**Background**

A rental firm supplies surveying and inspection crews with aircraft for mapping large sites. Its customers work where there is no runway, and need to cover more ground on one battery than a multicopter can. The firm needs an electric fixed-wing survey drone that takes off and lands vertically. Units change hands weekly, are rigged by people who did not build them, and get knocked about in vans and rough landings.

**Goals**

- Carry up to 3 kg of payload.
- Fly for 3 hours on one battery, cruising on about 350 W.
- Weigh about 13 kg ready to fly with the usual camera, and no more than 17 kg with full payload.
- Let a crew change the payload from outside, with the wing in place.
- Let a crew replace propellers, landing gear and a damaged wing end on site with hand tools.
- Rig from its transport state in 15 minutes, with no plug that fits the wrong socket.

**Constraints**

- Wingspan at most 2.8 m. No packed piece longer than 1.6 m.
- 44.4 V supply, to suit the firm's chargers.
- The usual camera is 104 x 96 x 68 mm and 850 g, needs 12 V and 18 W, looks down and obliquely, and has four M3 threads on a 60 mm square. Its two plugs stand upright in a step 14 mm long at its back.
- Outdoor use from -10 to 40 °C, in full sun and light rain.
- On the ground, one control must stop every motor within 0.5 s. In the air, a single fault in that control must not stop them.
- About 100 aircraft a year. This is a premium product, but tooling must pay back at that number.

---

**Three hours and three kilograms pull apart**

1. *Energy.* 350 W for 3 h is 1,050 Wh, and two hovers take about 80 Wh more. I choose a 12-cell, 27 Ah pack: 44.4 V x 27 Ah = 1,200 Wh, 4.6 kg. I estimate 12.2 kg empty, 13.0 kg with the camera and 15.2 kg with 3 kg aboard.
2. *Load cases.* All at 15.2 kg: a 50 degree bank, 1/cos 50° = 1.6 g; a 3 g landing, which I assume; and one rotor at twice its hover thrust.

**Getting up without a runway**

3. *Four fixed lift rotors and one pusher.* A multicopter of this mass draws about 2.9 kW, so 1,200 Wh lasts 25 minutes. Tilting rotors would save the pusher's motor, controller and propeller, about 0.4 kg, but put a pivot and an actuator under rotors that each hold up about 40 N. For rental, fixed rotors win.
4. *Rotor places.* The 420 mm propellers stand 693 mm apart along each boom. Their tips pass 26 mm ahead of the wing and 23 mm behind it. The booms are 830 mm apart.
5. *Lift drive.* The centre of mass should lie near x = 79, ahead of the rotors' middle, so each front rotor carries 41 N. Ideal power is 446 W; at a figure of merit of 0.65 and about 7,000 rpm that is 0.94 N m. The direct-drive motor gives 1.0 lasting and 1.8 peak. That margin is thin. The motor's own ball bearings take the thrust.
6. *Booms.* Carbon tube 20 x 17. Twice 41 N at 271 mm, where the inner doubler begins, is 22 N m; over 375 mm³ that is 59 MPa. The doubler runs under both clamps and the cable slot.

**A wing that fits in a van**

7. *Area.* 0.52 m² at a lift coefficient of 1.3 stalls at 17.5 m/s with 13 kg and 19 m/s with 15.2 kg. Cruise is therefore 22 to 23.5 m/s. A 2.8 m span of equal area would cut the root section from 29 to 26 mm deep, round a 20 mm spar. I stay at 2.5 m.
8. *Three parts.* One piece breaks the packing limit. Two halves would put the joint at the middle, where a 1.6 g turn bends the wing with about 69 N m. At 553 mm out it is about 20 N m.
9. *Spars.* The outer tube, 15.9 x 13, slides 150 mm into the centre tube, 20 x 16. Ignoring help from skins and rear spar, stresses are 20 N m / 218 mm³ = 92 MPa and 69 N m / 464 mm³ = 149 MPa, modest for carbon.
10. *Skins.* Carbon sandwich would be lighter, but needs hand lay-up for every shell. I take formed ASA, 0.9 mm, over plywood ribs, and accept the mass. ASA grows in the sun and carbon does not: 30 K puts about 6 MPa into the skin. Stringers every 23 to 32 mm should keep it flat to at least 6.5 MPa.
11. *Ailerons.* At 23.5 m/s each needs about 0.2 N m. The servo's 0.3 N m through a 13 mm arm and 19 mm horn gives 0.44 lasting, 1.10 peak.

**Tail and pusher**

12. *V-tail on one boom.* A tail on the lift booms would make the centre wing a piece about 1.1 x 1.2 m. The V-tail's panels come off singly. Each carries up to 22 N, or 4.3 N m where its shaft leaves the truss; the 7.98 mm 7075 shaft sees 86 MPa there. Each ruddervator needs about 0.2 N m from the same servo drive. With one dowel on its mid-plane, a panel would also fit the other side, with its servo cover on top. A second dowel therefore stands 6 mm off that plane, toward the cover: on the wrong side it lands on the cone 3 mm before the servo plug's pins reach their socket.
13. *Pusher.* 1,070 W at 8,000 rpm is 1.28 N m, the motor's lasting torque. Level flight at 15.2 kg takes about 560 W of supply. An upright blade clears the floor by only 17 mm, so an angle sensor parks the blades level for take-off and landing.

**Payload, battery and rough landings**

14. *Balance.* The battery sits ahead of the wing against the tail's weight. The payload hangs at x = 100, so going from camera to 3 kg moves the balance by about 3 mm.
15. *Payload.* A plate stays on four rubber dampers. The camera comes up through a 108 x 116 mm opening on its own carrier, with four screws. Four more hold the belly hatch.
16. *Legs.* Each pair is a rigid carbon triangle bonded into a yoke, which four M4 screws hold. A broken pair is changed whole.

**Power without wrong plugs**

17. *Leads.* The wing's two connectors mate as it comes down on its pegs; their sockets float 1 mm each way. They are rated 120 A against about 98 A peak.  Motor leads run inside the booms, pusher and tail leads inside the tail boom, and two hoses join each pitot probe to the air data unit. The camera's two plugs are alike, so a holder is bonded to both while they stand in their sockets. Turned round, it is stopped by the plugs' keys; moved along by one socket, its foot, which hangs beside the camera, lands in the step 7 mm before a plug enters; moved the other way, the plug that has no socket lands there before its twin can enter.
18. *Heat.* The lift controllers sit on finned plates in the airstream under the wing. Hover loads them most and has no such stream; their heat there at 40 °C is still to be worked out, and sets the plates' size.
19. *Stop.* A latching button holds the main switch's enable line. In flight the autopilot holds that line too, through its own plug and diode.

**Making 100 a year**

- Wing, tail and pod skins: ASA formed over moulds, then trimmed or routed; large thin shells with cheap tools.
- Frames, saddle, fairings, tail cone, control surfaces, camera plug holder: sintered PA12, which needs no tool and takes bosses, ducts and hollows in one piece.
- Plain ribs, stringers, webs, lower deck: laser-cut plywood, with notches that set their places.
- Plates, horns, links: laser-cut aluminium, with the link eyes reamed.
- Boom hangers, clamps, tail truss: milled. Tail shafts, pusher cup and nut: turned.
- Rails and heat sinks: sawn from stock and drilled in jigs. Battery tray: routed polycarbonate. Camera window and battery pad: laser-cut acrylic and foam. Power board: FR4, made to our layout.
- Bought: carbon tubes, motors, propellers, controllers, servos, battery, connectors, electronics, fasteners.

**Assembly and service**

1. Build the three wing parts on one jig; draw in the harness before the skins close.
2. Build the booms with their motors, clamp them under the centre wing, plug in the controllers, then screw up their heat sinks.
3. Build the tail: truss, shafts, pusher, cover.
4. Bond the pod halves round the frames; fit tail and legs.
5. Fit the power board with its wing sockets, then the battery connector, decks and autopilot.
6. Rig: wing, outer panels and tail panels with one lock screw each, propellers, payload. The battery goes in last, with the stop button out.

**Check against the brief**

- 3 kg payload: to be tested; hover leaves the front motors only about 6 % of their lasting torque in hand, so a figure of merit under 0.61 calls for larger ones.
- 3 h at 350 W: missed with any payload. Estimates are just over 3 h empty to a flat pack, 2.2 h at 445 W with the camera and 1.75 h at 560 W with 3 kg, the last two with a tenth in reserve. A bigger pack adds about 52 W per kg of its own weight and brings the two hovers to about 130 Wh, so 3 h with the camera needs (700 x 3 + 130) / 0.9 = 2,480 Wh, a pack of 9.5 kg, and makes 20.1 kg with 3 kg aboard. Does the buyer want 2.2 h, or a larger aircraft over the 17 kg limit?
- Mass: 13.0 and 15.2 kg estimated; to be weighed.
- Span: met, 2.5 m of 2.8 m. Longest packed piece: met, pod with tail, 1.41 m of 1.6 m.
- 44.4 V: met, 12 cells x 3.7 V.
- Payload change from outside: met, eight screws and two plugs in one holder.
- Site repairs: met; propellers, legs and outer wing panels are all held by screws or a nut.
- Rigging in 15 minutes: to be tested.
- No plug in a wrong socket: met; the holder seats both camera plugs one way round only, and the second dowel keeps a tail panel off the other side.
- Camera fit: met; the camera passes the opening with 2 mm a side at the tightest, its carrier and plug holder with 1 mm. Supply: met, 12 V x 3 A = 36 W for its 18 W and the radio's 6 W. View through the 82 x 74 mm opening: to be drawn from the lenses' angles.
- Sun, cold and rain: to be tested; the skins have about a tenth in hand at 30 K, which from a 20 °C bond leaves the sun only 10 K on a 40 °C day. Their real heat must be worked out; more needs closer stringers.
- Stop within 0.5 s: to be tested; the supply is cut within 0.25 s, but propellers coast on, so the controllers must brake them first.
- No single fault in flight: missed; the button's lead is backed up, but one main switch on one line feeds every motor. The power board needs a second in parallel, with its own line.
- Tooling at 100 a year: not costed; the moulds' share per aircraft must be worked out.

Weak spots that stay open: the pusher's clearance depends on its parking, until taller legs free it; only rubber pads soften a landing, and the sink speed that they hold to 3 g must be worked out; and the lift branches have no fuses, since a blown one would drop the aircraft, and so would a lost lift motor in hover. Does the buyer want a second motor on each mount, for more weight and less flight time? With a rear rotor lost, the other three still at hover thrust, and tilted so as to carry it farthest, an aircraft 20 m up lands about 24 m aside, and 17 m more if it was drifting at 5 m/s. The autopilot must therefore keep the hover under 20 m and 5 m/s, and the manual must keep everyone 50 m from a hovering aircraft, and as far from the line along which it gathers or sheds speed, where a fall carries it farther ahead.

A weak spot that must go:
- The feet stand under 0.3 m wide beneath a 2.5 m wing, so wind on the ground needs care. Longer cross tubes in streamlined sleeves must widen the stance, since bare round ones would cut the flight time; the side wind sets how far. Still to be worked out are that wind, the width that it asks for and the tubes' bending in a 3 g landing.

Open points, not yet in the model that follows:
- Holding up its release: wider, taller stance; second main switch; braking on stop; controllers' and skins' heat.
- Waiting for the buyer: flight time with the camera, or weight; second lift motors.

design.py (build123d, millimetres) builds the pieces and their assembly, and ends with product, the parts list, where each made piece names the folder of its shop programs. Its other words: bodies: what moves as one, the first standing still; joins: how the copies of a body hold; joints: a tree, each at 0 in the pose drawn; loops: pins that close a linkage; cables: drawn only; order: each copy with the way it comes from, and how far; show: about six seconds of the product at work; carries: the load of its use; yearly: how many are made in a year; spec: the ratings, loads, sizes and flows of such a product; drives: what moves each axis; tools: tool points with their payload; balances: it walks, flies, swims or balances. Part 1 of 6:

FILE: design.py
"""Electric VTOL survey drone, 13 kg class: four lift rotors on two booms, a high wing, a V-tail and a pusher.

x runs aft from the wing's root leading edge, y to the right wing, z up from the floor.
"""
import functools
import math
from bisect import bisect
from itertools import accumulate

from build123d import *


# ---------------------------------------------------------------- joints between pieces
BOND = 0.2  # glue line, and the play of printed seats
SEAM = 0.5  # gap between pieces that come apart
CLEAR = {2.2: 2.5, 3: 3.4, 4: 4.5}  # clearance holes
SINK = 6.72  # the head of ISO 10642 M3
PILOT = 1.7  # for the 2.2 tapping screws
INSERTS = {3: (4, 4), 4: (5, 6)}  # heat-set inserts: hole, length
PLY = 3
WEB = 2.5  # printed ribs
WASHERS = {3: (7, 3.2, 0.5), 4: (9, 4.3, 0.8), 6: (12, 6.4, 1.6)}  # ISO 7089: outside, bore, thickness
LEAD_IN = 0.4  # chamfer on what slides into a bore, and on reamed bores

# ---------------------------------------------------------------- wing: x along the chord, z square to it
HALF_SPAN = 1250
WING_Z = 220  # leading edge above the floor
INCIDENCE = 2.9
CHORD = 224
# 22 to 23.5 m/s, which leaves 50 degrees of bank; any slower, it starts the lift rotors to share the weight
WING_FOIL = (0.13, 0.06, 1.2)  # thickness and camber as shares of the chord, depth of the flat underside
EDGE = 0.9  # half the thickness of a trailing edge
SHEET, SKIN = 1, 0.9
INSIDE = SKIN + 0.19  # ribs lie this far under the surface, on a bead of glue
ROOT_Y = 120  # the saddle ends and the skins begin
JOINT_Y = 553  # the outer panel comes off here
PANEL_Y = JOINT_Y + SEAM
TIP_Y = 1218  # the tip cap begins
SPIGOT = 8  # of the saddle and the caps, under the skins
# y, leading edge, trailing edge
WING_PLAN = [(JOINT_Y, 0, CHORD), (750, 13, CHORD), (900, 24, CHORD), (1050, 37, 222), (1150, 48, 217), (TIP_Y, 60, 211)]
# the same, and the share of the thickness that is left
WING_TIP = [(TIP_Y, 60, 211, 1), (1230, 66, 210, 0.92), (1241, 78, 209, 0.75), (1247, 95, 208, 0.52), (HALF_SPAN, 116, 206, 0.3)]
SPARS = [(80, 12), (150, 9.3)]  # x and z of the main and the rear spar
CENTRE_TUBES = [(20, 16), (10, 8)]  # outside, bore
OUTER_TUBES = [(15.9, 13), (7.9, 6)]  # ground to slide in the centre tubes
OUTER_TUBE_SPANS = [(403, 968), (473, 1217)]
CENTRE_RIB_Y = [185, 250, 455]
OUTER_RIB_Y = [670, 750, 960, 1045, 1130]
RIB_SLOT = (97, 137, 6.6)  # lightening slot between the spars, which the cables run through: x from, to, depth under the skins
RIB_HOLE_X = 53  # and a round hole in the nose
CABLE_X, CABLE_Z = 124, 12.5
END_RIB_Y = 508  # inner web of the centre wing's end rib
LOCK = (102, 564)  # the screw that keeps the outer panel on
TONGUE = (11, 19, 12.5, 20.5)  # width, reach past the joint, underside, top
TONGUE_PLAY, TONGUE_LEAD, TONGUE_HOLE = 0.4, 1.5, 3.6
LOCK_PLATE = (12, 556, 589, 1)  # width, from, to, thickness
LOCK_PLATE_Z = 25.5
PANEL_PLUG = (16, 10, 8)  # servo plug across the joint
ANTENNA = (103, 530, 18, 16.5, 39.5)  # x, y, diameter, foot, top
BLISTER = [(76, 3, 20.5, 29.5, 2, 2, 24.5), (80, 9, 16.5, 36.5, 2, 2, 24.5), (90, 15, 12.5, 44.5, 2.2, 2, 24.5), (103, 17, 11.5, 48.5, 2.3, 2, 24.5),
           (117, 15, 11.5, 45.5, 2.2, 2, 23.5), (128, 9, 14, 35, 2, 2, 22), (132, 3, 18, 27, 2, 2, 22)]

# ---------------------------------------------------------------- ailerons and their servos
AILERON_Y = (593, 884.5, TIP_Y)  # inner end, middle hinge, outer end
END_GAP, COVE_GAP = 1.5, 0.7  # at an aileron's ends, which grow 1.1 in the sun; round its nose
AILERON_UP, AILERON_DOWN = 22, 28
HINGE = (175, 6.9)
HINGE_PIN = 3
HINGE_PIN_SPAN = (584, 1224)
SHROUD = 4  # skins end this far ahead of a hinge, over their whole length
SHROUD_X = HINGE[0] - SHROUD
COVE_X = 162  # front of the plywood web that closes the wing ahead of the aileron
JOINER = (187, 4, 24, 4.9)  # x, diameter, length and z of the peg between an aileron's two lengths
LINK_Y = 865
ARM, HORN, LINK = 13, 19, 46  # servo arm, horn or lever, link: between centres
LINK_W, LINK_T, LINK_EYE = 5, 2, 2
LINK_PIN, PIN_HEAD = 1.96, (3.5, 0.8)  # a clevis pin turns in the reamed eyes: shank; head's diameter and height
CLIP = (1.5, 4, 0.4, 1.28)  # DIN 6799: groove, outside, thickness, mouth
HORN_T, HORN_GAP = 2, 2.4
HORN_ROOT = (184, 200)  # where the horn's tab passes through the aileron
HORN_REACH = 2  # its eye lies this far behind the hinge
HORN_EYE = (HINGE[0] + HORN_REACH, HINGE[1] - HORN)
SERVO = (-17, 6, 12, -15, 7)  # case: x from, to, width, z from, to, about its output and the underside of its ears
SERVO_EARS, SERVO_EAR_T = (-19.5, 8.5), 2
ARM_FACE, ARM_T = 13.5, 2  # outer face of the servo arm, and its thickness
LINK_MID = ARM_FACE + BOND + LINK_T / 2
ARM_GRIP, FORK_GRIP = ARM_T + LINK_T + 2 * BOND, HORN_GAP + 2 * HORN_T  # what the pins pass through
WING_SERVO_Z = 8.3
WING_SERVO = (HORN_EYE[0] - math.sqrt(LINK ** 2 - (WING_SERVO_Z - ARM - HORN_EYE[1]) ** 2), LINK_Y - LINK_MID, WING_SERVO_Z)
SERVO_BAY_Y = (818, 886)
SERVO_COVER = (100, 158, 824, 880)
SERVO_SEAT_Z, SERVO_HEAD_Z = 2, 0.5
SERVO_COVER_SCREWS = [(x, y) for x in (106, 138) for y in (828.5, 875.5)]

# ---------------------------------------------------------------- lift booms and rotors
BOOM_Y, BOOM_Z = 415, 196
BOOM_TUBE = (20, 17)
ROTOR_X = (-236, 457)
BOOM_END_X, PLUG_HEAD = 560, 3
BOOM_HOLE = (117.5, 41, 9, 4.4)  # x, length, width, corner radius of the slot for the motor leads, whose duct passes a sleeved bullet plug of 5.5
DOUBLER = (16.9, 14, 35, 195)  # a second tube, bonded in under the slot and both clamps: outside, bore, from, to
BOOM_DOWEL = (3, 8, 5.5)  # in the rear hanger, it sets the motors upright: diameter, length, depth in the hanger
DUCT_WALL, DUCT_TOP = 0.9, 18.2  # the duct that lines it, and its top over the boom's axis
HANGER_W, HANGER_FOOT, HANGER_RINGS = 38, 12, (12, 7.5)
CLAMP_PITCH, CLAMP_GAP, CLAMP_EAR, CLAMP_R = 30, 1, 5, 12
SEAT_D, SEAT_LOW, SEAT_TOP = 64, -15, 12  # about the boom's axis
SEAT_NECK = [(8, 27, -13.5, 11.8, 3, 2.6, 0), (24, 22, -13, 11.8, 2.8, 2.4, 0), (38, 15, -12, 11.6, 2.3, 2.2, 0), (50, 12.2, -11.5, 11.4, 2, 2, 0), (62, 11.3, -11.3, 11.3, 2, 2, 0)]
SOCKET_X, SEAT_PIN_X = 31, 44  # the boom's end and its cross pin, from the motor's axis
MOTOR_PLATE = (54, 3, 42)  # diameter, thickness, circle of its own screws
MOTOR_VENT = (20.5, 16, 6)  # radius, length and width of its four slots, which lie under the notches of the motor's base
SEAT_POST = (4.2, 8)  # four steel standoffs, clinched into the plate, reach through the seat and take the screws' preload off the nylon: diameter, length
SEAT_GRIP = SEAT_POST[1] - MOTOR_PLATE[1]
MOTOR_Z = -5  # the motor's foot
LIFT_MOTOR = (55, 30, 48, 16)  # bell, height, stator, stack
LIFT_BOLTS, PROP_BOLTS = 25, 15  # circles of four and of two M3
PROP_HUB = (24, 6)
PROP_WASHER = (22, 2)
# radius, chord, thickness, sweep of the mid-chord
LIFT_BLADE = [(8, 17, 4, 0), (22, 20, 3.8, 0), (42, 35, 3.6, 1), (66, 44, 3.4, 2), (105, 41, 2.9, 2), (150, 32, 2.2, 1), (190, 23, 1.6, 0), (204, 17, 1.2, -1), (210, 7, 0.8, -3)]
LIFT_PITCH = 147  # 16.5 x 5.8 inch
# x, side, hand (1 turns anticlockwise seen from above), angle at which the blades are parked
ROTORS = {"front left": (ROTOR_X[0], -1, -1, -15), "front right": (ROTOR_X[0], 1, 1, 1), "rear left": (ROTOR_X[1], -1, 1, 9), "rear right": (ROTOR_X[1], 1, -1, 10)}
COOLER = (94, 142, 309, 389, -1.9, 2)  # heat sink in the wing's underside that carries two speed controllers: x, y, underside and thickness of its base
COOLER_FINS = (13, 1.5, 15)  # number, thickness, height; they run along the airflow
COOLER_SCREWS = [(x, y) for x in (102, 134) for y in (313, 385)]
COOLER_BAY_Y = (303, 395)
LIFT_ESC, CRUISE_ESC = (21, 58, 14), (50, 32, 15)

# ---------------------------------------------------------------- pod
# x, half width, bottom, top, fullness above and below (2 is an ellipse), height of the widest line
POD = [
    (-387, 3, 164, 170, 2.0, 2.0, 167),
    (-384, 12, 157, 178, 2.1, 2.1, 167),
    (-374, 24, 149, 190, 2.2, 2.2, 168),
    (-355, 37, 143, 203, 2.4, 2.4, 170),
    (-325, 49, 139, 218, 2.6, 2.7, 173),
    (-303, 57, 129, 227, 2.8, 3.0, 175),
    (-283, 62, 110, 233, 3.0, 3.4, 175),
    (-255, 67, 103, 239, 3.3, 3.9, 176),
    (-205, 72, 102, 246, 3.7, 4.2, 177),
    (-144, 75, 102, 250, 4.0, 4.5, 178),
    (-40, 76, 102, 253, 4.4, 4.5, 178),
    (100, 76, 102, 255, 4.0, 4.5, 180),
    (220, 73, 101, 252, 3.5, 4.5, 184),
    (285, 67, 101, 246, 3.2, 4.2, 186),
    (315, 63, 112, 242, 3.0, 3.2, 186),
    (380, 52, 129, 233, 2.7, 2.6, 186),
    (450, 39, 147, 221, 2.4, 2.2, 186),
    (547, 19, 166, 204, 2.0, 2.0, 185),
]
WALL = 1.15
LINING = WALL + 0.18  # frames lie this far under the surface, on a bead of glue
LIP = (WALL + BOND, 2.8)  # faces of a lap under the skin
DRAFT = 0.026  # slope of back and belly at the seam between the halves
HALF_GAP = 0.09  # each skin ends this far from the middle of its seam
NOSE_X = -144
SPLIT_X, STRAP = 178, 9  # the front and rear skins meet on a strap
POD_END = POD[-1][0]
LAP = 15
SADDLE_X = (-70, 294)  # the wing's saddle is the top of the pod between these
DECK_Z, DECK_T, DECK_SKIRT = 203, 3, 13  # and sits on this flange, whose skirt laps the skins
DECK_OPENING = (-46, 226, 63)  # x from, to, half width
BLEND = (24, 12, 22)  # the wing root's fillet: ahead of the wing, behind it, up the pod
WING_SCREWS = [(x, side * y) for x, y in ((131, 69), (240, 46)) for side in (-1, 1)]
WING_SCREW_Z = 212
WING_SLOT = 1  # the left peg sets the saddle's place; the right one and the screws stand in slots this much longer than wide
BEAM_SLOT = (95, 125, 217, 233)  # x and z of the cables' way into the wing
FRAME_X, FRAME_T = (-141, -50, 33, 182, 328, 402), 2  # nose, battery, front and rear of the bay, legs, boom
BELLY_SEAM = (-134, 306, 150, 28, 0.4)  # the line round the belly: x from, to, height, drop at each end, depth
CATCH_PLATE = (-146, -120, 18, 1)  # on the crown, over the nose's edge: x from, to, width, thickness
FRAME_TABS = [(136, (194, 207)), (160, (213,))]  # screws in the flanks behind the strap: z, and x of each
LEG_TAB = (134, (310,))  # and ahead of the leg frame
INLET = (-108, 131, 40, 13, 4)  # openings in the flanks: x, z, length, height, corner radius
SERVICE_PANEL = (266, 131, 54, 24, 2.5)  # on the left side only
XT60, XT60_NOSE = (16, 8.2, 16), (13.8, 6.2, 8)  # the shroud of an XT60 plug slides over the nose of the socket
HATCH = [(366, 33), (492, 19)]  # x, half width
HATCH_FLOOR = 200
SWITCH_X = 447
SWITCH_BODY, SWITCH_TAGS = (12, 12, 10, 18), (5, 2.5)  # a 12 mm panel button: barrel and its length, switch block and its depth; length and pitch of the solder tags
SWITCH_WELL = (438, 33, 17, 8.4)  # x, length, width, corner radius of the slot under it in the tail boom
WELL_FLOOR, WELL_WALL = 184, 1  # the cup that lines the slot leaves 12 under the tags for the leads
SHELF = (246, 306, 152)  # x from, to, underside
WINDOW = (100, 92, 84, 106, 2)  # x, length, width, seat, thickness
BAY_HATCH, BAY_LEDGE = (116, 124, 10), (4, 3.5)  # the hatch round the window: length, width, corner radius; the coaming reaches this far under it and under the skins
BAY_SCREW_PITCH, BAY_SEAT_Z, BAY_PAD = (98, 108), 110, 2.5  # its pads meet the coaming's bosses at this height
BAY_OPENING, BAY_FLANGE = 66, 10  # half the width of the openings in both bay frames; the front one's flange
PROBE_SLOT = (-105, 232, 64, 12, 3)  # the opening that a probe's socket fills
ARCH = (-138.5, -71.5, 218)  # x from, to, lower edge
OUTLETS, OUTLET_D = (296, (9, 23)), 10  # x and y of the cooling air's way out through the belly's step

# ---------------------------------------------------------------- inside the pod
RAIL = (-245, 36, 32, 6, 12)  # x from, to, y, width, height
RAIL_TOP = 121
TRAY = (-248, -60, 98, 4)  # x from, to, width, thickness
TRAY_SCREWS_X = (-232, -150, -76)
BATTERY = (-256, -56, 112, 100)  # x from, to, width, height
BATTERY_Z = RAIL_TOP + TRAY[3]
BATTERY_PLUG = (140, 32, 14)  # height of its middle, width, height
BATTERY_PIN, PLUG_EARS = (8, 13, 16), (42, 2.5)  # diameter, length and pitch of the contacts; pitch of the socket's screws, thickness of its ears
BATTERY_TAIL, PLUG_PLAY = (12, 2), 0.6  # width and thickness of its two flat tails, which lie on the board's terminals; it is screwed tight where they leave it, within this play
TERMINAL = (13, 8, 7, 3.5)  # M6 press-fit terminal: across, height, depth of its thread, length of its pins
GUIDES = (160, 190, 36, 0.5)  # ribs that lead the pack in: z of those at its sides, y of those over it, play
GUIDES_X, GUIDE_LEAD = ((-158, -112), (-70, -49)), (12, 4)  # on the nose frame and the bulkhead; length and depth of their ramps
BATTERY_PAD = (24, 40, 8, 6.5, 170)  # width, height, thickness free and squeezed, z of its middle
STRAPS_X, STRAP_W = (-212, -174), 20
STACK_X, STACK_SIZE, STACK_HOLES = -5, (70, 120), (54, 2 * RAIL[2])
STANDOFFS = (8, 35, 25)
BOARD_T = 1.6
BOARD_Z = RAIL_TOP + STANDOFFS[0]
DECKS_Z = (BOARD_Z + BOARD_T + STANDOFFS[1], BOARD_Z + BOARD_T + STANDOFFS[1] + PLY + STANDOFFS[2])
LOWER_DECK_W, SOCKET_DECK = 78, (124, 2)  # the board's leads rise beside the lower deck; width and thickness of the upper one
SOCKET_DECK_TOP = DECKS_Z[1] + SOCKET_DECK[1]
# where the leads meet the power board, from its middle
BOARD_PLUGS = {"battery plus": (-26, 8), "battery minus": (-26, -8), "left wing": (-10, -52), "right wing": (-10, 52), "cruise": (25, -52), "ground supply": (9, -52),
               "servos": (-28, -52), "autopilot": (11.25, 52), "radio": (26, 52), "service": (23, 42), "camera": (30.2, 42), "stop": (-27, 42)}
FEED_PITCH, FEED_HOLE = 11, 4.4  # a wing socket's two tails are soldered into the board, insulated right down to it
PRESS_PINS = (2.54, 1.5, 5)  # a screw terminal is pressed in by a square of pins: their pitch and holes; pins in a row
PRESS_PIN_SIDE = 1.15  # each pin is square, 1.63 over its corners, which weld themselves into the hole's plating
AUTOPILOT, RADIO, RADAR = (62, 44, 17), (58, 40, 14), (44, 40, 12)
RADAR_X, RADAR_Z = 5, 105
WING_SOCKET, WING_SOCKET_Y = (34, 13.6, 13, 11), 52  # length, width, reach below and above the top of its deck
WING_PLUG = (10, 12, 2)  # length of its nose and of its body; it stops this short of the bottom, for a stack of heights that strays 1.5 at worst
SOCKET_EARS, SOCKET_FLOAT = 48, (1, 0.2)  # the socket hangs on two shoulder screws this far apart, and floats so much each way in the deck, and up
SHOULDER = (4, 6, 7, 7, 3)  # their shoulder and its length, length of the M3 thread, head and its height
WING_PEG = (68.5, 6, 14)  # two under the saddle lead its plugs into their sockets: y, diameter, length
RADIO_ANTENNA = (253, 43, 8, 34)  # x, y, diameter, height; it stands on the rear shelf
RECEIVER, COMPASS = (34, 20, 9), (22, 22, 8)
PAYLOAD_X, PAYLOAD_Z = 100, 190  # underside of the payload plate
PAYLOAD_PLATE = (120, 124, 2)
CARRIER, CARRIER_PITCH = (76, 114, 2), (56, 106)  # the camera comes out through the belly on it
CLINCH = (4.2, 0.9, 6.3, 1.5)  # self-clinching nut M3: hole, shank, body, height
DAMPER, DAMPER_PITCH = (10, 12), (104, 112)
CAMERA, CAMERA_PITCH = (104, 96, 68), 60  # its lenses stay 4 over the window, for the dampers' travel
CAMERA_STEP, CAMERA_PLUG, CAMERA_PLUGS_Y = (14, 30), (8, 12, 6, 5), (32, 14)  # its plugs stand upright in a step of its back, inside its outline: diameter and length of grip and of nose
CAMERA_HOLDER = (12, 1, 9, 3.5, (48.5, 51.3), 12)  # joins both plugs: width, underside and top over the step; width of its arm; y of the foot beside the camera, and its reach below the step
AIR_UNIT = (-108, 24, 58, 9, 245)  # x, length, width, height, top
TOP_SCREWS_Y = 22

# ---------------------------------------------------------------- probes and legs
PROBE_Y, PROBE_Z, PROBE_TILT = 96, 239, 15
NACELLE = [(-170, 4.5), (-158, 7.2), (-135, 8.5), (-105, 7.5), (-84, 4.5), (-72, 1)]  # x, radius
PYLON = [(0, -156, -80), (-22, -134, -76), (-44, -134, -76)]  # toward the pod: y, leading and trailing edge
PYLON_FOIL = (0.12, 0)
HOSE_X = -116
PROBE = (-218, -150, 6)  # tip, root, diameter
STATIC_X, HOSE_PITCH = -194, 3.4  # the ring of static holes
PROBE_COVER = (-224, -190, 11)
RIBBON = (10, 92, 0.5)
LEG_TUBE = (16, 14)
LEG_SPLAY, LEG_RAKE = 45, 10
PAD = (28, 13)  # rubber pad on each end of a cross tube
# x of the cross tube, half the track where the legs' axes meet it, lean
GEAR = {"front": (-64, 112, 1), "rear": (351, 128, -1)}
LEG_START, LEG_STOP = 20, 44  # a leg begins this far from the cross tube's axis, and ends this far from the apex
LEG_SOCKET = (22, 36)  # outside and depth of a leg's socket in its yoke
YOKE_PITCH, YOKE_BAR, YOKE_DEPTH = (40, 48), 12, (6, 10)  # four M4 hold a yoke under the belly; its bars' width; depth under the screws' heads and least depth
YOKE_BOSS = (11, 10)  # diameter, and height over the belly, of the bosses that they go into

# ---------------------------------------------------------------- tail
TAIL_BOOM = (34, 32, 400, 735)  # outside, bore, from, to
TAIL_BOOM_Z = POD[-1][6]
BOOM_KEY = (4, 8)  # a notch in each end takes a key in its socket, which sets the tail level: width, depth
CONE = [
    (600, 18.4, 166.6, 203.4, 2.0, 2.0, 185),
    (660, 20, 166, 206, 2.0, 2.0, 186),
    (720, 23, 166, 211, 2.0, 2.1, 189),
    (780, 30, 166, 220, 2.0, 2.4, 194),
    (840, 38, 167, 230, 2.0, 2.7, 198),
    (900, 38, 171, 241, 2.1, 2.7, 202),
    (938, 33, 176, 246, 2.2, 2.6, 208),
    (963, 28, 181, 247, 2.3, 2.4, 214),
]
CONE_WALL = 1.1
CONE_X = (CONE[0][0], CONE[-1][0])
TAIL_Z, DIHEDRAL = 179, 33  # the panels' axes meet at this height; along a panel, y is measured from there
TAIL_FOIL = (0.11, 0)
TAIL_ROOT, TAIL_SKIN, TAIL_CAP = 55.5, 68, 420
TAIL_PLAN = [(TAIL_ROOT, 781, 966), (TAIL_CAP, 832, 966)]
TAIL_TIP = [(TAIL_CAP, 832, 966, 1), (440, 838, 966, 0.95), (458, 850, 966, 0.85), (473, 869, 965, 0.65), (483, 895, 963, 0.45), (486, 915, 957, 0.3)]
STUB, STUB_ROOM_X = [(20, 760, 0.17), (55, 778, 0.14)], 930  # root fairing: y, leading edge, thickness; it is hollow as far back as this
TAIL_RIB_Y = [250, 328]
TAIL_TUBE = (10, 8, 330)  # outside, bore, outer end
PIVOT_X = 846  # the panels slide onto shafts here
TAIL_DOWEL = (936, 3, 16)  # and a dowel sets their incidence: x, diameter, length
TAIL_KEY = (815.2, 6, 7, 1)  # a second one, toward the servo cover, keeps each panel off the other side: x, distance from the mid-plane, its boss and its play in the cone
TAIL_PLUG_X = 803
RUDDER_Y = (TAIL_SKIN + SPIGOT + END_GAP, TAIL_CAP - END_GAP)
RUDDER_UP, RUDDER_DOWN = 28, 20
TAIL_HINGE, TAIL_PIN_SPAN = (908, 0), (66, 426)  # the ruddervators' hinge line
TAIL_SHROUD_X, TAIL_COVE_X = TAIL_HINGE[0] - SHROUD, 895
TAIL_LINK_Y, TAIL_HORN_ROOT = 156, (914, 930)  # the horns' tabs show on top
TAIL_HORN_EYE = (TAIL_HINGE[0] + HORN_REACH, -HORN)
TAIL_SERVO = (TAIL_HORN_EYE[0] - math.sqrt(LINK ** 2 - (HORN - ARM) ** 2), TAIL_LINK_Y - LINK_MID, 0)
TAIL_BAY_Y, TAIL_SERVO_COVER = (109, 177), (843, 891, 115, 171)
TAIL_SEAT_Z, TAIL_HEAD_Z = -6.4, -7.6
TAIL_SERVO_SCREWS = [(x, y) for x in (858, 884) for y in (119.5, 166.5)]
TAIL_COVER = (820, 920, 199.5)  # x from, to, parting
HOUSING = (31, 52, 9.6)  # y from, to, half height
TRUSS_T, TRUSS_Z = 22, (175, 182)  # length, and the bridge's underside and top
TRUSS_FOOT, TRUSS_PITCH, TRUSS_HEAD_Z = 26, (12, 32), 170  # half width; its four screws, which come up through the cone's belly
CONE_WEB = 2.5  # frames ahead of the truss lead the tail's torque into the cone's wall
SHAFT, SHAFT_BORE = (HOUSING[0], 122, 7.98), 8  # y from, to, diameter
SHAFT_PIN = (41.5, 2, 20)  # a spring pin through housing and shaft: y, diameter, length
SPAR_END_D, COLLAR_D = 7.94, 10.4  # slides in the tail spar; bears on the housing and takes the lock screw
TAIL_LOCK_Y, TAIL_LOCK_Z = 62, 9.4  # the lock screw's head lies this far from the shaft's axis

# ---------------------------------------------------------------- stringers
# 30 K of sun put 5.9 MPa into skins that are bonded over carbon spars; held every 23 to 32 by a stringer, they stay flat to between 6.5 and 10 MPa
STRINGER = (2, 4, 1)  # plywood: thickness, depth, and the notch in it that sets each rib's place
STRINGER_BOND = {"centre": 0.15, "outer": 0.19, "tail": 0.19}  # glue line under the skins
NOSE_STRIP = (2.2, 10.2, 4.5)  # backs the seam in a leading edge: from and to behind it; the ribs begin
STRINGERS_X = (40, 66, 91, 116, 139)
BUTT = BOND / 2
SPANS = {"centre": (ROOT_Y + SPIGOT + BUTT, JOINT_Y - WEB - BUTT), "outer": (AILERON_Y[0] - END_GAP + BUTT, TIP_Y - SPIGOT - BUTT), "tail": (TAIL_SKIN + SPIGOT + BUTT, TAIL_CAP - SPIGOT - BUTT)}
OUTER_RUNS = [*((side, x, SPANS["outer"][0], end) for side in (1, -1) for x, end in zip(STRINGERS_X, (SERVO_BAY_Y[1], OUTER_RIB_Y[-1] + PLY / 2, SPANS["outer"][1]))),
              *((1, x, *SPANS["outer"]) for x in STRINGERS_X[3:]),
              *((-1, x, *span) for x in STRINGERS_X[3:] for span in ((SPANS["outer"][0], SERVO_BAY_Y[0] - BUTT), (SERVO_BAY_Y[1] + BUTT, SPANS["outer"][1])))]
# panel; face (1 is the upper) and x of each copy; y from, to
STRINGERS = {
    "Centre stringer": ("centre", [*((1, x) for x in (*STRINGERS_X, 164, 188)), *((-1, x) for x in (*STRINGERS_X[:2], 164, 194))], *SPANS["centre"]),
    "Inner stringer": ("centre", [(-1, x) for x in STRINGERS_X[2:]], SPANS["centre"][0], COOLER_BAY_Y[0] - BUTT),
    "Boom stringer": ("centre", [(-1, x) for x in STRINGERS_X[2:]], BOOM_Y + HANGER_W / 2 + 2, SPANS["centre"][1]),
    **{f"Outer stringer {letter}": ("outer", [(side, x)], y0, y1) for letter, (side, x, y0, y1) in zip("ABCDEFGHIJKL", OUTER_RUNS)},
    "Tail stringer A": ("tail", [(1, 834), (-1, 834)], TAIL_BAY_Y[0], TAIL_RIB_Y[-1] + PLY / 2),
    "Tail stringer B": ("tail", [(1, 866), (-1, 866)], TAIL_BAY_Y[1] - WEB, SPANS["tail"][1]),
}
# the ribs that they cross: piece, y from, thickness
RIBS = {"centre": [*(("Centre rib", y - PLY / 2, PLY) for y in CENTRE_RIB_Y), *(("Controller bay", y, WEB) for y in (COOLER_BAY_Y[0], COOLER_BAY_Y[1] - WEB)), ("end rib", END_RIB_Y, WEB)],
        "outer": [*((f"Outer rib {letter}", y - PLY / 2, PLY) for letter, y in zip("ABCDE", OUTER_RIB_Y)), *(("servo bay", y, WEB) for y in (SERVO_BAY_Y[0], SERVO_BAY_Y[1] - WEB))],
        "tail": [*((f"Tail rib {letter}", y - PLY / 2, PLY) for letter, y in zip("AB", TAIL_RIB_Y)), *(("Tail servo bay", y, WEB) for y in (TAIL_BAY_Y[0], TAIL_BAY_Y[1] - WEB))]}

# ---------------------------------------------------------------- pusher
PUSHER_Z = 220  # an upright blade clears the floor by 17 only, so its controller parks the blades level for take-off and landing
CUP = (926, 974, 47, 44.4, 6.5)  # x from, to, outside, bore, floor
CUP_SCREW_ANGLE = 60
PUSHER_MOTOR = (42, 56, 35, 40)  # bell, height, stator, stack
PUSHER_BOLTS, PUSHER_SHAFT, PUSHER_STUD = 25, 6, 24
PUSHER_HUB, PUSHER_WASHER = (17, 11), (14, 6.2, 1.5)
DRIVE_PIN = (2, 8, 12)  # two in the bell clock the propeller to the magnet, either way round, and carry its torque: diameter, length, pitch
MAGNET, PARK_SENSOR = (6, 3), (16, 3, 11.8, 2.5)  # on the shaft's front end; flange and nose of the sensor that reads its angle
PUSHER_BLADE = [(5, 12, 6, 0), (22, 14, 5.5, 0), (42, 25, 4.4, 1), (66, 29, 3.6, 2), (105, 26, 2.8, 2), (150, 18, 2, 1), (185, 11, 1.4, -1), (198, 7, 1, -2), (203, 3, 0.7, -3)]
PUSHER_PITCH = 254  # 16 x 10 inch
PUSHER_ANGLE = 27
NUT = (12, 21, 14)  # diameter, length, depth of its thread

# ---------------------------------------------------------------- frames of reference
SIDES = (-1, 1)  # left, right
WING = Location((0, 0, WING_Z), (0, INCIDENCE, 0))
TAIL = {side: Location((0, 0, TAIL_Z), (90 - side * (90 - DIHEDRAL), 0, 0)) for side in SIDES}
PROBES = {side: Location((0, side * PROBE_Y, PROBE_Z), (90 - side * (90 - PROBE_TILT), 0, 0)) for side in SIDES}
GEARS = {name: Location((x, 0, PAD[0] / 2), (0, lean * LEG_RAKE, 0)) for name, (x, _, lean) in GEAR.items()}
PUSHER = Plane((CUP[0], 0, PUSHER_Z), (0, 1, 0), (1, 0, 0)).location  # z aft, from the front of the cup
FLIP = Rotation(180, 0, 0)


# ================================================================ curves and lofts
def between(rows, x):
    """The row of a table at x, on curves that pass through its rows and never overshoot them."""
    steps = [b[0] - a[0] for a, b in zip(rows, rows[1:])]
    rates = [[(v - u) / h for u, v in zip(a, b)] for a, b, h in zip(rows, rows[1:], steps)]
    slopes = [rates[0], *([2 * p * q / (p + q) if p * q > 0 else 0 for p, q in zip(a, b)] for a, b in zip(rates, rates[1:])), rates[-1]]
    k = min(max(bisect([r[0] for r in rows], x) - 1, 0), len(steps) - 1)
    h, t = steps[k], (x - rows[k][0]) / steps[k]
    if not 0 <= t <= 1:
        return [v + (x - rows[k + (t > 1)][0]) * s for v, s in zip(rows[k + (t > 1)], slopes[k + (t > 1)])][1:]
    return [(1 + 2 * t) * (1 - t) ** 2 * a + t * (1 - t) ** 2 * h * p + t * t * (3 - 2 * t) * b + t * t * (t - 1) * h * q
            for a, b, p, q in zip(rows[k], rows[k + 1], slopes[k], slopes[k + 1])][1:]


def spaced(a, b, count):
    return [a + (b - a) * k / (count - 1) for k in range(count)]


def hull_row(rows, x, wall=0.0):
    """Half width, bottom, top, fullness and widest line of a body at x, a wall's thickness inside its skin."""
    near = [(between(rows, x + wall * math.sin(a)), wall * math.cos(a)) for a in spaced(-1.4, 1.4, 15)]
    pick, other = (min, max) if wall >= 0 else (max, min)
    return [pick(r[0] - w for r, w in near), other(r[1] + w for r, w in near), pick(r[2] - w for r, w in near), *between(rows, x)[3:]]


def hull_y(rows, x, z, wall=0.0):
    """How far a body's side stands from its middle at x and z."""
    half, low, top, above, below, mid = hull_row(rows, x, wall)
    share, n = ((z - mid) / (top - mid), above) if z > mid else ((mid - z) / (mid - low), below)
    return half * max(1 - share ** n, 0) ** (1 / n)


def hull_z(rows, x, y, wall=0.0, side=1):
    """The height of a body's back (side 1) or belly (side -1) at x and y."""
    half, low, top, above, below, mid = hull_row(rows, x, wall)
    high, n = (top - mid, above) if side > 0 else (low - mid, below)
    return mid + high * (1 - abs(y / half) ** n) ** (1 / n)


def hull_section(x, half, low, top, above, below, mid):
    """A closed outline across x, in four smooth stretches: right flank, back, left flank, belly."""
    right = []
    for high, n, way in ((low - mid, below, -1), (top - mid, above, 1)):
        turns = spaced(0, math.pi / 2, 200)[::way]
        fine = [Vector(x, half * round(math.cos(t), 12) ** (2 / n), mid + high * math.sin(t) ** (2 / n)) for t in turns]
        run = [0, *accumulate((b - a).length for a, b in zip(fine, fine[1:]))]
        for s in spaced(0, run[-1], 9)[:-1]:
            i = bisect(run, s) - 1
            right.append(fine[i] + (fine[i + 1] - fine[i]) * ((s - run[i]) / (run[i + 1] - run[i])))
    points = [*right, Vector(x, 0, top), *(Vector(x, -p.Y, p.Z) for p in right[:0:-1])]
    at = lambda k: points[k % len(points)]
    way = lambda k: ((at(k + 1) - at(k - 1)) * 8 - at(k + 2) + at(k - 2)) / 12
    corners = (3, 13, 19, 29, 35)
    return Wire([Edge.make_spline([at(k) for k in range(a, b + 1)], [way(a), way(b)], parameters=list(range(b - a + 1)), scale=False) for a, b in zip(corners, corners[1:])])


def hull(rows, x0, x1, wall=0.0, step=16, crowd=1.0):
    """The stretch x0 to x1 of a body, or with a wall the room inside it. With crowd, the sections close up toward a nose."""
    shares = [t ** crowd for t in spaced(0, 1, max(round((x1 - x0) / step), 2) + 1)]
    return Solid.make_loft([hull_section(x, *hull_row(rows, x, wall)) for x in (x0 + (x1 - x0) * t for t in shares)])


def pod_half(x, wall):
    """Points along the right half of the pod's outline, from keel to crown. Toward the middle it runs out straight, at the draft."""
    (half, low, top, above, below, mid), points = hull_row(POD, x, wall), []
    for high, n, way in ((mid - low, below, -1), (top - mid, above, 1)):
        n = -1 / math.log2(((half + wall) * 2 ** (-1 / n) - wall / math.sqrt(2)) / half)  # fuller inside, so that the wall stays even round the corner
        fine = [(half * round(math.cos(t), 12) ** (2 / n), high * math.sin(t) ** (2 / n)) for t in spaced(0, math.pi / 2, 300)]
        touch, crest = max(fine, key=lambda point: point[1] + DRAFT * point[0])
        fine = [(y, z if y > touch else crest + DRAFT * (touch - y)) for y, z in fine]
        run = [0, *accumulate(map(math.dist, fine, fine[1:]))]
        for s in spaced(0, run[-1], 21)[::way][way > 0:]:
            i = min(bisect(run, s), len(run) - 1)
            y, z = (a + (b - a) * (s - run[i - 1]) / (run[i] - run[i - 1]) for a, b in zip(fine[i - 1], fine[i]))
            points.append(Vector(x, y, mid + way * z))
    return points


@functools.cache
def pod(x0, x1, wall=0.0, crowd=1.0):
    """The stretch x0 to x1 of the pod, or with a wall the room inside it. With crowd, the sections close up toward the nose."""
    places = [x0 + (x1 - x0) * t ** crowd for t in spaced(0, 1, round((x1 - x0) * crowd / 6) + 5)]
    right = Face.make_surface_from_array_of_points([pod_half(x, wall) for x in places], 0.015, min_deg=3)
    ends = right.edges().sort_by(Axis.X)
    return Solid(Shell([right, right.mirror(Plane.XZ), *(Face(Wire([edge, edge.mirror(Plane.XZ)])) for edge in (ends[0], ends[-1]))])).fix()


def foil_z(u, chord, foil, side):
    """Height of a four-digit section's upper (1) or lower (-1) face at the share u of its chord; the camber peaks at 0.4."""
    thick, camber, *flat = foil
    half = 5 * thick * (0.2969 * math.sqrt(u) - 0.126 * u - 0.3516 * u ** 2 + 0.2843 * u ** 3 - 0.1036 * u ** 4)
    mean = camber * ((0.8 * u - u * u) / 0.16 if u < 0.4 else (0.2 + 0.8 * u - u * u) / 0.36)
    if flat and side < 0:  # behind the nose the underside runs out flat
        return -(max((half - mean) * chord, 0) ** 3 + (flat[0] * math.tanh(8 * u)) ** 3) ** (1 / 3)
    return (mean + side * half) * chord + side * EDGE * u


def thinned(foil, share):
    return foil[0] * share, foil[1] * share, *foil[2:]


def foil_points(lead, trail, foil, side, wall=0.0, until=None):
    """Points (x, z) along one face of a section from its nose to x = until, a wall's thickness inside it."""
    chord, points = trail - lead, []
    for t in spaced(0, math.pi / 2, 17):
        u = (1 - math.cos(t)) * ((until or trail) - lead) / chord
        slope = math.atan2(foil_z(u + 1e-7, chord, foil, side) - foil_z(u, chord, foil, side), 1e-7 * chord) if t else side * math.pi / 2
        fade = 1 - (2 * t / math.pi) ** 8  # the last point keeps its x
        points.append((lead + u * chord + side * wall * math.sin(slope) * fade, foil_z(u, chord, foil, side) - side * wall * math.cos(slope)))
    return points


def spline(points):
    return Edge.make_spline([Vector(p) for p in points], parameters=list(range(len(points))))


def foil_wire(y, lead, trail, foil, wall=0.0, until=None):
    upper, lower = (spline([(x, y, z) for x, z in foil_points(lead, trail, foil, side, wall, until)]) for side in (1, -1))
    return Wire([upper, Edge.make_line(upper @ 1, lower @ 1), lower])


def wing_plan(y):
    """Leading and trailing edge of the wing at y."""
    return between(WING_PLAN, y) if y > JOINT_Y else (0, CHORD)


def tail_plan(y):
    return between(TAIL_PLAN, y)


SECTIONS = {"centre": (wing_plan, WING_FOIL), "outer": (wing_plan, WING_FOIL), "tail": (tail_plan, TAIL_FOIL)}


def panel(plan, foil, y0, y1, wall=0.0, until=None):
    """The stretch y0 to y1 of a wing or tail panel, or with a wall the room inside it as far back as until."""
    straight = plan is tail_plan or y1 <= JOINT_Y
    places = spaced(y0, y1, 2 if straight else round((y1 - y0) / 70) + 2)
    return Solid.make_loft([foil_wire(y, *plan(y), foil, wall, until) for y in places])


def tip(rows, foil):
    """A rounded tip."""
    return Solid.make_loft([foil_wire(y, lead, trail, thinned(foil, share)) for y, lead, trail, share in rows])


def hollow(rows, foil, wall, until):
    """The room in a printed tip or root, through rows of y, leading edge, trailing edge and share of the thickness."""
    wires = []
    for y, lead, trail, share in rows:
        places = spaced(lead + 0.07 * (trail - lead), until, 9)
        upper, lower = (spline([(x, y, foil_z((x - lead) / (trail - lead), trail - lead, thinned(foil, share), side) - side * wall) for x in places]) for side in (1, -1))
        wires.append(Wire([upper, Edge.make_line(upper @ 1, lower @ 1), lower, Edge.make_line(lower @ 0, upper @ 0)]))
    return Solid.make_loft(wires, True)


@functools.cache
def wing_root(wall=0.0):
    """The right wing's root as it flows into the pod: rings that run from the plain section round a fillet into the pod's side."""
    ahead, behind, up = BLEND
    rings = [[] for _ in range(6)]
    for side in (1, -1):
        lines = [[] for _ in rings]
        for t, (x, z) in zip(spaced(0, 1, 17), foil_points(0, CHORD, WING_FOIL, side, wall, CHORD - 25 * bool(wall))):
            on_wing = (WING * Pos(x, ROOT_Y - 3 * bool(wall), z)).position
            rise = min(up * math.sin(math.pi * min(t * 2.5, 0.5)), 0.86 * (between(POD, on_wing.X)[2] - wall - on_wing.Z)) if side > 0 else -1.5 * t
            spread = Vector(behind * t ** 4 - ahead * (1 - t) ** 3, 0, rise * (1 - 0.75 * t ** 12))
            corner, on_pod = (Vector(p.X, hull_y(POD, p.X, p.Z, wall) - sunk, p.Z) for p, sunk in ((on_wing, 2), (on_wing + spread, 3)))
            for line, s in zip(lines, spaced(0, 1, 5)):
                line.append(on_wing * (1 - s) ** 2 + corner * (2 * s * (1 - s)) + on_pod * s ** 2)
            lines[-1].append(Vector(on_pod.X, 25, on_pod.Z))
        for ring, line in zip(rings, lines):
            ring.append(spline(line))
    wires = [Wire([upper, Edge.make_line(upper @ 1, lower @ 1), lower]) for upper, lower in rings]
    return Solid(Shell([Face(wires[0]), *Shell.make_loft(wires[:-1]).faces(), *Shell.make_loft(wires[-2:], True).faces(), Face(wires[-1])])).fix()


def block(x0, x1, y0, y1, z0, z1):
    return Solid.make_box(abs(x1 - x0), abs(y1 - y0), abs(z1 - z0), Plane((min(x0, x1), min(y0, y1), min(z0, z1))))


def rod(a, b, d):
    a, b = Vector(a), Vector(b)
    return Solid.make_cylinder(d / 2, (b - a).length, Plane(a, z_dir=b - a))


def peg(place, d, top, bottom):
    """A cylinder on the z axis of a place, between two heights."""
    return place * rod((0, 0, bottom), (0, 0, top), d)


def across(y):
    """The sketch plane of a rib at y: its x and y are the wing's x and z, and it faces -y."""
    return Plane.XZ.offset(-y)


def on_side(rows, x, z, side):
    """A place on a body's flank, z outward and x aft."""
    point = lambda x, z: Vector(x, side * hull_y(rows, x, z), z)
    aft = point(x + 1, z) - point(x - 1, z)
    return Plane(point(x, z), aft, (point(x, z + 1) - point(x, z - 1)).cross(aft) * side).location


def on_top(rows, x, y):
    """A place on a body's back, z outward and x aft."""
    point = lambda x, y: Vector(x, y, hull_z(rows, x, y))
    aft = point(x + 1, y) - point(x - 1, y)
    return Plane(point(x, y), aft, aft.cross(point(x, y + 1) - point(x, y - 1))).location


def wing_z(x, y, side, plan=wing_plan, foil=WING_FOIL):
    lead, trail = plan(y)
    return foil_z((x - lead) / (trail - lead), trail - lead, foil, side)


def under_belly(name, x, y):
    """Where a line up a pair of legs' rake, at x and y of their frame, meets the belly; z points down."""
    z = GEAR[name][1]
    for _ in range(12):
        point = (GEARS[name] * Pos(x, y, z)).position
        z += hull_z(POD, point.X, y, side=-1) - point.Z
    return GEARS[name] * Pos(x, y, z) * FLIP


def mirrored(part):
    with BuildPart() as other:
        add(part)
        mirror(about=Plane.XZ, mode=Mode.REPLACE)
    return other.part


# ================================================================ places of screws in the shells
NOSE_SCREWS = [place for side in SIDES for place in (on_top(POD, NOSE_X - 8, side * TOP_SCREWS_Y), on_side(POD, NOSE_X - 8, 142, side))]
FRAME_SCREWS = [on_side(POD, x, z, side) for side in SIDES for z, places in FRAME_TABS for x in places]
LEG_TAB_SCREWS = [on_side(POD, x, LEG_TAB[0], side) for side in SIDES for x in LEG_TAB[1]]
YOKE_SEATS = {name: [under_belly(name, i * YOKE_PITCH[0] / 2, side * YOKE_PITCH[1] / 2) for side in SIDES for i in SIDES] for name in GEAR}
BAY_SEATS = [Pos(WINDOW[0], 0, BAY_SEAT_Z) * place * FLIP for place in GridLocations(*BAY_SCREW_PITCH, 2, 2)]
PLUG_SEATS = [Plane((FRAME_X[1], side * PLUG_EARS[0] / 2, BATTERY_PLUG[0]), (0, 1, 0), (-1, 0, 0)).location for side in SIDES]
SADDLE_SCREWS = [on_top(POD, SADDLE_X[0] + 13, side * TOP_SCREWS_Y) for side in SIDES]
AIR_SCREWS = [Pos(AIR_UNIT[0], side * TOP_SCREWS_Y, hull_z(POD, AIR_UNIT[0], TOP_SCREWS_Y) + 0.1) for side in SIDES]
SHELF_SCREWS = [on_side(POD, x, SHELF[2] + 6, side) for side in SIDES for x in (SHELF[0] + 9, SHELF[1] - 8)]
HATCH_SCREWS = [on_top(POD, HATCH[0][0] + 6, 0), on_top(POD, HATCH[1][0] - 6, 0)]
TAIL_COVER_SCREWS = [on_top(CONE, TAIL_COVER[0] + 6, 0), on_top(CONE, TAIL_COVER[1] - 6, 0)]
CUP_SCREWS = [Location((CUP[0] + CUP[4] / 2, 0, PUSHER_Z), (side * CUP_SCREW_ANGLE, 0, 0)) * Pos(0, 0, CUP[2] / 2 + 2) for side in SIDES]
TRUSS_SCREWS = [Pos(PIVOT_X, 0, TRUSS_HEAD_Z) * place * FLIP for place in GridLocations(*TRUSS_PITCH, 2, 2)]
WING_SOCKETS = [Pos(STACK_X, side * WING_SOCKET_Y, SOCKET_DECK_TOP) for side in SIDES]
PLUG_Z = (WING_SOCKET[3] + WING_PLUG[2], WING_SOCKET[3] + WING_PLUG[2] + WING_PLUG[1])  # the plug's body, over the deck
WING_PEGS = [Pos(STACK_X, side * WING_PEG[0], DECK_Z) for side in SIDES]
SERVICE = on_side(POD, *SERVICE_PANEL[:2], -1)
SERVICE_SOCKETS = [SERVICE * Pos(way * 12, 0, 0) for way in SIDES]
SWITCH = on_top(POD, SWITCH_X, 0)
DAMPERS = [Pos(PAYLOAD_X + i * DAMPER_PITCH[0] / 2, j * DAMPER_PITCH[1] / 2, PAYLOAD_Z - DAMPER[1]) for i in SIDES for j in SIDES]
STACK = [(STACK_X + i * STACK_HOLES[0] / 2, j * STACK_HOLES[1] / 2) for i in SIDES for j in SIDES]
BOSS_TOP = 2  # a boss under a skin begins this deep


def skin_holes(places, thread):
    return [peg(place, CLEAR[thread], 2, -3) for place in places]


def skin_bosses(places, d):
    return [peg(place, d, -BOSS_TOP, -8) for place in places]


def insert_holes(places):
    return [peg(place, INSERTS[3][0], 0, -9) for place in places]


def pilot_holes(places):
    return [peg(place, PILOT, 0, -9) for place in places]


# ================================================================ wing
def skin_sheet(plan, foil, y0, y1, side):
    """An upper or lower skin between two stations; it is trimmed half a glue line short of the chord."""
    straight = plan is tail_plan or y1 <= JOINT_Y
    wires = []
    for y in spaced(y0, y1, 2 if straight else round((y1 - y0) / 70) + 2):
        outer, inner = (spline([(x, y, z) for x, z in foil_points(*plan(y), foil, side, wall)]) for wall in (0, SKIN))
        wires.append(Wire([outer, Edge.make_line(outer @ 1, inner @ 1), inner, Edge.make_line(inner @ 0, outer @ 0)]))
    lead = min(plan(y0)[0], plan(y1)[0])
    return Solid.make_loft(wires).cut(block(lead - 1, lead + CHORD + 2, y0 - 1, y1 + 1, -side * 3, side * 0.12))


CENTRE_SKIN_Y = (ROOT_Y + BOND, JOINT_Y)
OUTER_SKIN_Y = (PANEL_Y, TIP_Y - BOND)
TAIL_SKIN_Y = (TAIL_SKIN + BOND, TAIL_CAP - BOND)
SPAR_POINTS = [(WING * Pos(x, 0, z)).position for x, z in SPARS]  # in the aircraft's frame
ROUTER_R = 1.6  # corners that the router leaves in a skin


def rounded(x0, x1, y0, y1, radius):
    plain = Face(Wire.make_polygon([(x0, y0), (x1, y0), (x1, y1), (x0, y1)]))
    return plain.fillet_2d(radius, plain.vertices())


def disc(x, y, d):
    return Face(Wire([Edge.make_circle(d / 2, Plane((x, y, 0)))]))


def duct_outline(grow=0.0):
    """The opening in a lift boom, seen from above; y from the boom's axis."""
    x, length, width, radius = BOOM_HOLE
    return rounded(x - length / 2 - grow, x + length / 2 + grow, -width / 2 - grow, width / 2 + grow, radius + grow)


def cover_window(x0, x1, y0, y1):
    return rounded(x0 - SEAM, x1 + SEAM, y0 - SEAM, y1 + SEAM, 3 + SEAM)


def skin_windows(name):
    """The openings that are routed in a right-hand skin, seen along the wing's z."""
    return {
        "centre upper": [disc(*ANTENNA[:2], ANTENNA[2] + 2)],
        "centre lower": [*(rounded(x - ring - 0.5, x + ring + 1.5, BOOM_Y - HANGER_W / 2 - 1, BOOM_Y + HANGER_W / 2 + 1, ROUTER_R) for (x, _), ring in zip(SPARS, HANGER_RINGS)),
                         Pos(0, BOOM_Y) * duct_outline(1),
                         rounded(COOLER[0] - 1, COOLER[1] + 1, COOLER[2] - 1, COOLER[3] + 1, ROUTER_R)],
        "outer upper": [rounded(LOCK[0] - LOCK_PLATE[0] / 2 - 2, LOCK[0] + LOCK_PLATE[0] / 2 + 2, PANEL_Y - 6, LOCK_PLATE[2] + 2, ROUTER_R)],
        "outer lower": [cover_window(*SERVO_COVER)],
        "tail lower": [cover_window(*TAIL_SERVO_COVER)],
    }[name]


@functools.cache
def wing_skin(name):
    with BuildPart() as skin:
        add(skin_sheet(wing_plan, WING_FOIL, *(CENTRE_SKIN_Y if "centre" in name else OUTER_SKIN_Y), 1 if "upper" in name else -1))
        if "outer" in name:
            add(block(SHROUD_X, CHORD + 1, JOINT_Y, HALF_SPAN, -20, 30), mode=Mode.SUBTRACT)
        for face in skin_windows(name):
            extrude(face, amount=40, both=True, mode=Mode.SUBTRACT)
    return skin.part


def make_right_centre_upper_skin():
    return wing_skin("centre upper")


def make_right_centre_lower_skin():
    return wing_skin("centre lower")


def make_right_outer_upper_skin():
    return wing_skin("outer upper")


def make_right_outer_lower_skin():
    return wing_skin("outer lower")


def make_left_centre_upper_skin():
    return mirrored(wing_skin("centre upper"))


def make_left_centre_lower_skin():
    return mirrored(wing_skin("centre lower"))


def make_left_outer_upper_skin():
    return mirrored(wing_skin("outer upper"))

def make_left_outer_lower_skin():
    return mirrored(wing_skin("outer lower"))


def rib_outline(plan, foil, y, until):
    """A flat rib's outline in the XY plane, taken where the panel is thinnest over the rib's thickness."""
    upper, lower = (spline(foil_points(*plan(y + PLY / 2), foil, side, INSIDE, until)) for side in (1, -1))
    return Face(Wire([upper, Edge.make_line(upper @ 1, lower @ 1), lower]))


def rib_holes(y):
    """Lightening holes of a wing rib at y, in the XY plane: a slot between the spars and a round hole in the nose."""
    x0, x1, margin = RIB_SLOT
    low, top = (wing_z((x0 + x1) / 2, y, side) - side * margin for side in SIDES)
    holes = [rounded(x0, x1, low, top, (top - low) / 2 - 0.5)]
    low, top = (wing_z(RIB_HOLE_X, y, side) for side in SIDES)
    return holes + [disc(RIB_HOLE_X, (low + top) / 2, round(top - low) - 11)] * (RIB_HOLE_X - wing_plan(y)[0] > 22)


def stringer_line(kind, side, x, y0, y1):
    """In a rib's plane: the skin's point at x halfway along a stringer, the way out square to it, and how far out the stringer's edge lies at any y."""
    height = lambda x, y: wing_z(x, y, side, *SECTIONS[kind])
    middle = (y0 + y1) / 2
    point, out = Vector(x, height(x, middle)), Vector(height(x - 1, middle) - height(x + 1, middle), 2).normalized() * side

    def edge(y):
        reach = 0
        for _ in range(4):
            reach += (height(x + reach * out.X, y) - point.Y - reach * out.Y) * out.Y
        return reach - SKIN - STRINGER_BOND[kind]

    return point, out, edge


def rib_notches(kind, y):
    """What a rib at y gives up to the stringers and to the strip in its leading edge, in the XY plane."""
    thick, deep, notch = STRINGER
    half, lead = thick / 2 + BUTT, SECTIONS[kind][0](y)[0]
    right = [(lead - 2, 9), (lead + NOSE_STRIP[2], 9), (lead + NOSE_STRIP[2], half), (lead + NOSE_STRIP[1] + 0.4, half)]
    outlines = [[*right, *((x, -z) for x, z in right[::-1])]]
    for panel_kind, places, y0, y1 in STRINGERS.values():
        for side, x in places * (panel_kind == kind and y0 < y < y1):
            point, out, edge = stringer_line(kind, side, x, y0, y1)
            floor = edge(y) - deep + notch - BUTT
            outlines.append([point + out * v + Vector(out.Y, -out.X) * u for u, v in ((-half, floor), (half, floor), (half, floor + 8), (-half, floor + 8))])
    return [Face(Wire.make_polygon(outline)) for outline in outlines]


def ribs_crossed(kind, y0, y1):
    return [(name, y, thick) for name, y, thick in RIBS[kind] if y0 < y + thick / 2 < y1]


def stations(kind, y0, y1):
    """Enough points along a panel for an edge to follow its skin."""
    return spaced(y0, y1, {"centre": 2, "outer": round((y1 - y0) / 30) + 2, "tail": 6}[kind])


def make_stringer(name):
    """Flat: x along the span, y out through the skin."""
    kind, places, y0, y1 = STRINGERS[name]
    thick, deep, notch = STRINGER
    edge = stringer_line(kind, *places[0], y0, y1)[2]
    outer = [(y, edge(y)) for y in stations(kind, y0, y1)]
    with BuildPart() as stringer:
        with BuildSketch():
            with BuildLine():
                Polyline(*((y, z - deep) for y, z in outer), *outer[::-1], close=True)
            make_face()
            for _, y, rib in ribs_crossed(kind, y0, y1):
                with Locations((y + rib / 2, edge(y + rib / 2) - deep)):
                    Rectangle(rib + BOND, 2 * notch, mode=Mode.SUBTRACT)
        extrude(amount=thick)
    return stringer.part


def make_leading_edge(kind):
    """Lies in the chord's plane; both skins are bonded to it on a bead."""
    leads = [(SECTIONS[kind][0](y)[0], y) for y in stations(kind, *SPANS[kind])]
    with BuildPart() as strip:
        with BuildSketch():
            with BuildLine():
                Polyline(*((x + NOSE_STRIP[1], y) for x, y in leads), *((x + NOSE_STRIP[0], y) for x, y in leads[::-1]), close=True)
            make_face()
        extrude(amount=STRINGER[0])
    return strip.part


def wing_rib(y):
    centre = y < JOINT_Y
    with BuildPart() as rib:
        with BuildSketch():
            add(rib_outline(wing_plan, WING_FOIL, y, CHORD - 12 if centre else COVE_X - BOND / 2))
            add(rib_holes(y) + rib_notches("centre" if centre else "outer", y), mode=Mode.SUBTRACT)
            for spar, (d, _), span in zip(SPARS, CENTRE_TUBES if centre else OUTER_TUBES, OUTER_TUBE_SPANS):
                if y < span[1]:
                    with Locations(spar):
                        Circle((round(d) + BOND) / 2, mode=Mode.SUBTRACT)
        extrude(amount=PLY)
    return rib.part


def make_centre_rib():
    return wing_rib(CENTRE_RIB_Y[0])


def make_outer_rib_1():
    return wing_rib(OUTER_RIB_Y[0])


def make_outer_rib_2():
    return wing_rib(OUTER_RIB_Y[1])


def make_outer_rib_3():
    return wing_rib(OUTER_RIB_Y[2])


def make_outer_rib_4():
    return wing_rib(OUTER_RIB_Y[3])


def make_outer_rib_5():
    return wing_rib(OUTER_RIB_Y[4])


def make_aileron_web():
    """Closes the wing ahead of the aileron. Flat: x along the span, y the wing's z."""
    places = spaced(AILERON_Y[0] - END_GAP + SEAM, TIP_Y - SPIGOT - BOND, 7)
    with BuildPart() as web:
        with BuildSketch():
            with BuildLine():
                Polyline(*((y, wing_z(COVE_X + PLY, y, -1) + INSIDE) for y in places), *((y, wing_z(COVE_X + PLY, y, 1) - INSIDE) for y in places[::-1]), close=True)
            make_face()
            with Locations((AILERON_Y[1], HINGE[1])):
                Rectangle(3.6, 7.6, mode=Mode.SUBTRACT)  # the middle hinge's eye passes through
        extrude(amount=PLY)
    return web.part


def rib_pair(y0, y1, tubes, until, holes=(True, True), reach=0):
    """Two printed ribs on sleeves round both spars: the frame of a bay. The sleeves may reach past the ribs."""
    kind = "centre" if y0 < JOINT_Y else "outer"
    with BuildPart() as frame:
        for y, pierced in zip((y0, y1 - WEB), holes):
            add(panel(wing_plan, WING_FOIL, y, y + WEB, INSIDE, until))
            for face in rib_holes(y) * pierced + (rib_notches(kind, y + WEB / 2) if SPANS[kind][0] < y + WEB / 2 < SPANS[kind][1] else []):
                extrude(across(y) * face, amount=WEB + 1, both=True, mode=Mode.SUBTRACT)
        for (x, z), (d, _) in zip(SPARS, tubes):
            add(rod((x, y0 - reach, z), (x, y1 + reach, z), round(d) + 2.4))
            add(rod((x, y0 - reach, z), (x, y1 + reach, z), round(d) + BOND), mode=Mode.SUBTRACT)
    return frame.part


def make_controller_bay():
    """Alike left and right; its origin is the middle of the bay. Its sleeves are the stops that the boom's hangers are bonded against."""
    middle, seat = Pos(0, -sum(COOLER_BAY_Y) / 2, 0), COOLER[4] + COOLER[5]
    with BuildPart() as bay:
        add(middle * rib_pair(*COOLER_BAY_Y, CENTRE_TUBES, CHORD - 12, reach=BOOM_Y - HANGER_W / 2 - BUTT - COOLER_BAY_Y[1]))
        for y, way in zip(COOLER_BAY_Y, (1, -1)):
            add(middle * block(COOLER[0] + 3, COOLER[1] - 3, y + way, y + way * 14, seat, seat + 5.5))
        add([peg(middle * Pos(x, y, seat), PILOT, 8, 0) for x, y in COOLER_SCREWS], mode=Mode.SUBTRACT)
    return bay.part


def cooler_profile():
    """Corners (y, z) of the finned section; z = 0 is the underside of its base."""
    (count, fin, height), half, thick = COOLER_FINS, (COOLER[3] - COOLER[2]) / 2, COOLER[5]
    comb = [corner for y in spaced(-half, half - fin, count) for corner in ((y, 0), (y, -height), (y + fin, -height), (y + fin, 0))]
    return [*comb[1:-1], (half, thick), (-half, thick)]


COOLER_HOLES = [(x - sum(COOLER[:2]) / 2, y - sum(COOLER[2:4]) / 2) for x, y in COOLER_SCREWS]


def make_cooling_plate():
    """A length of heat sink profile, whose fins hang in the open air under the wing."""
    with BuildPart() as plate:
        with BuildSketch(Plane.YZ):
            Polygon(*cooler_profile(), align=None)
        extrude(amount=(COOLER[1] - COOLER[0]) / 2, both=True)
        with Locations(*COOLER_HOLES):
            Hole(CLEAR[2.2] / 2)
    return plate.part


def plug_pocket(y0, y1, grow):
    return block(CABLE_X - PANEL_PLUG[0] / 2 - grow, CABLE_X + PANEL_PLUG[0] / 2 + grow, y0, y1, CABLE_Z - PANEL_PLUG[2] / 2 - grow, CABLE_Z + PANEL_PLUG[2] / 2 + grow)
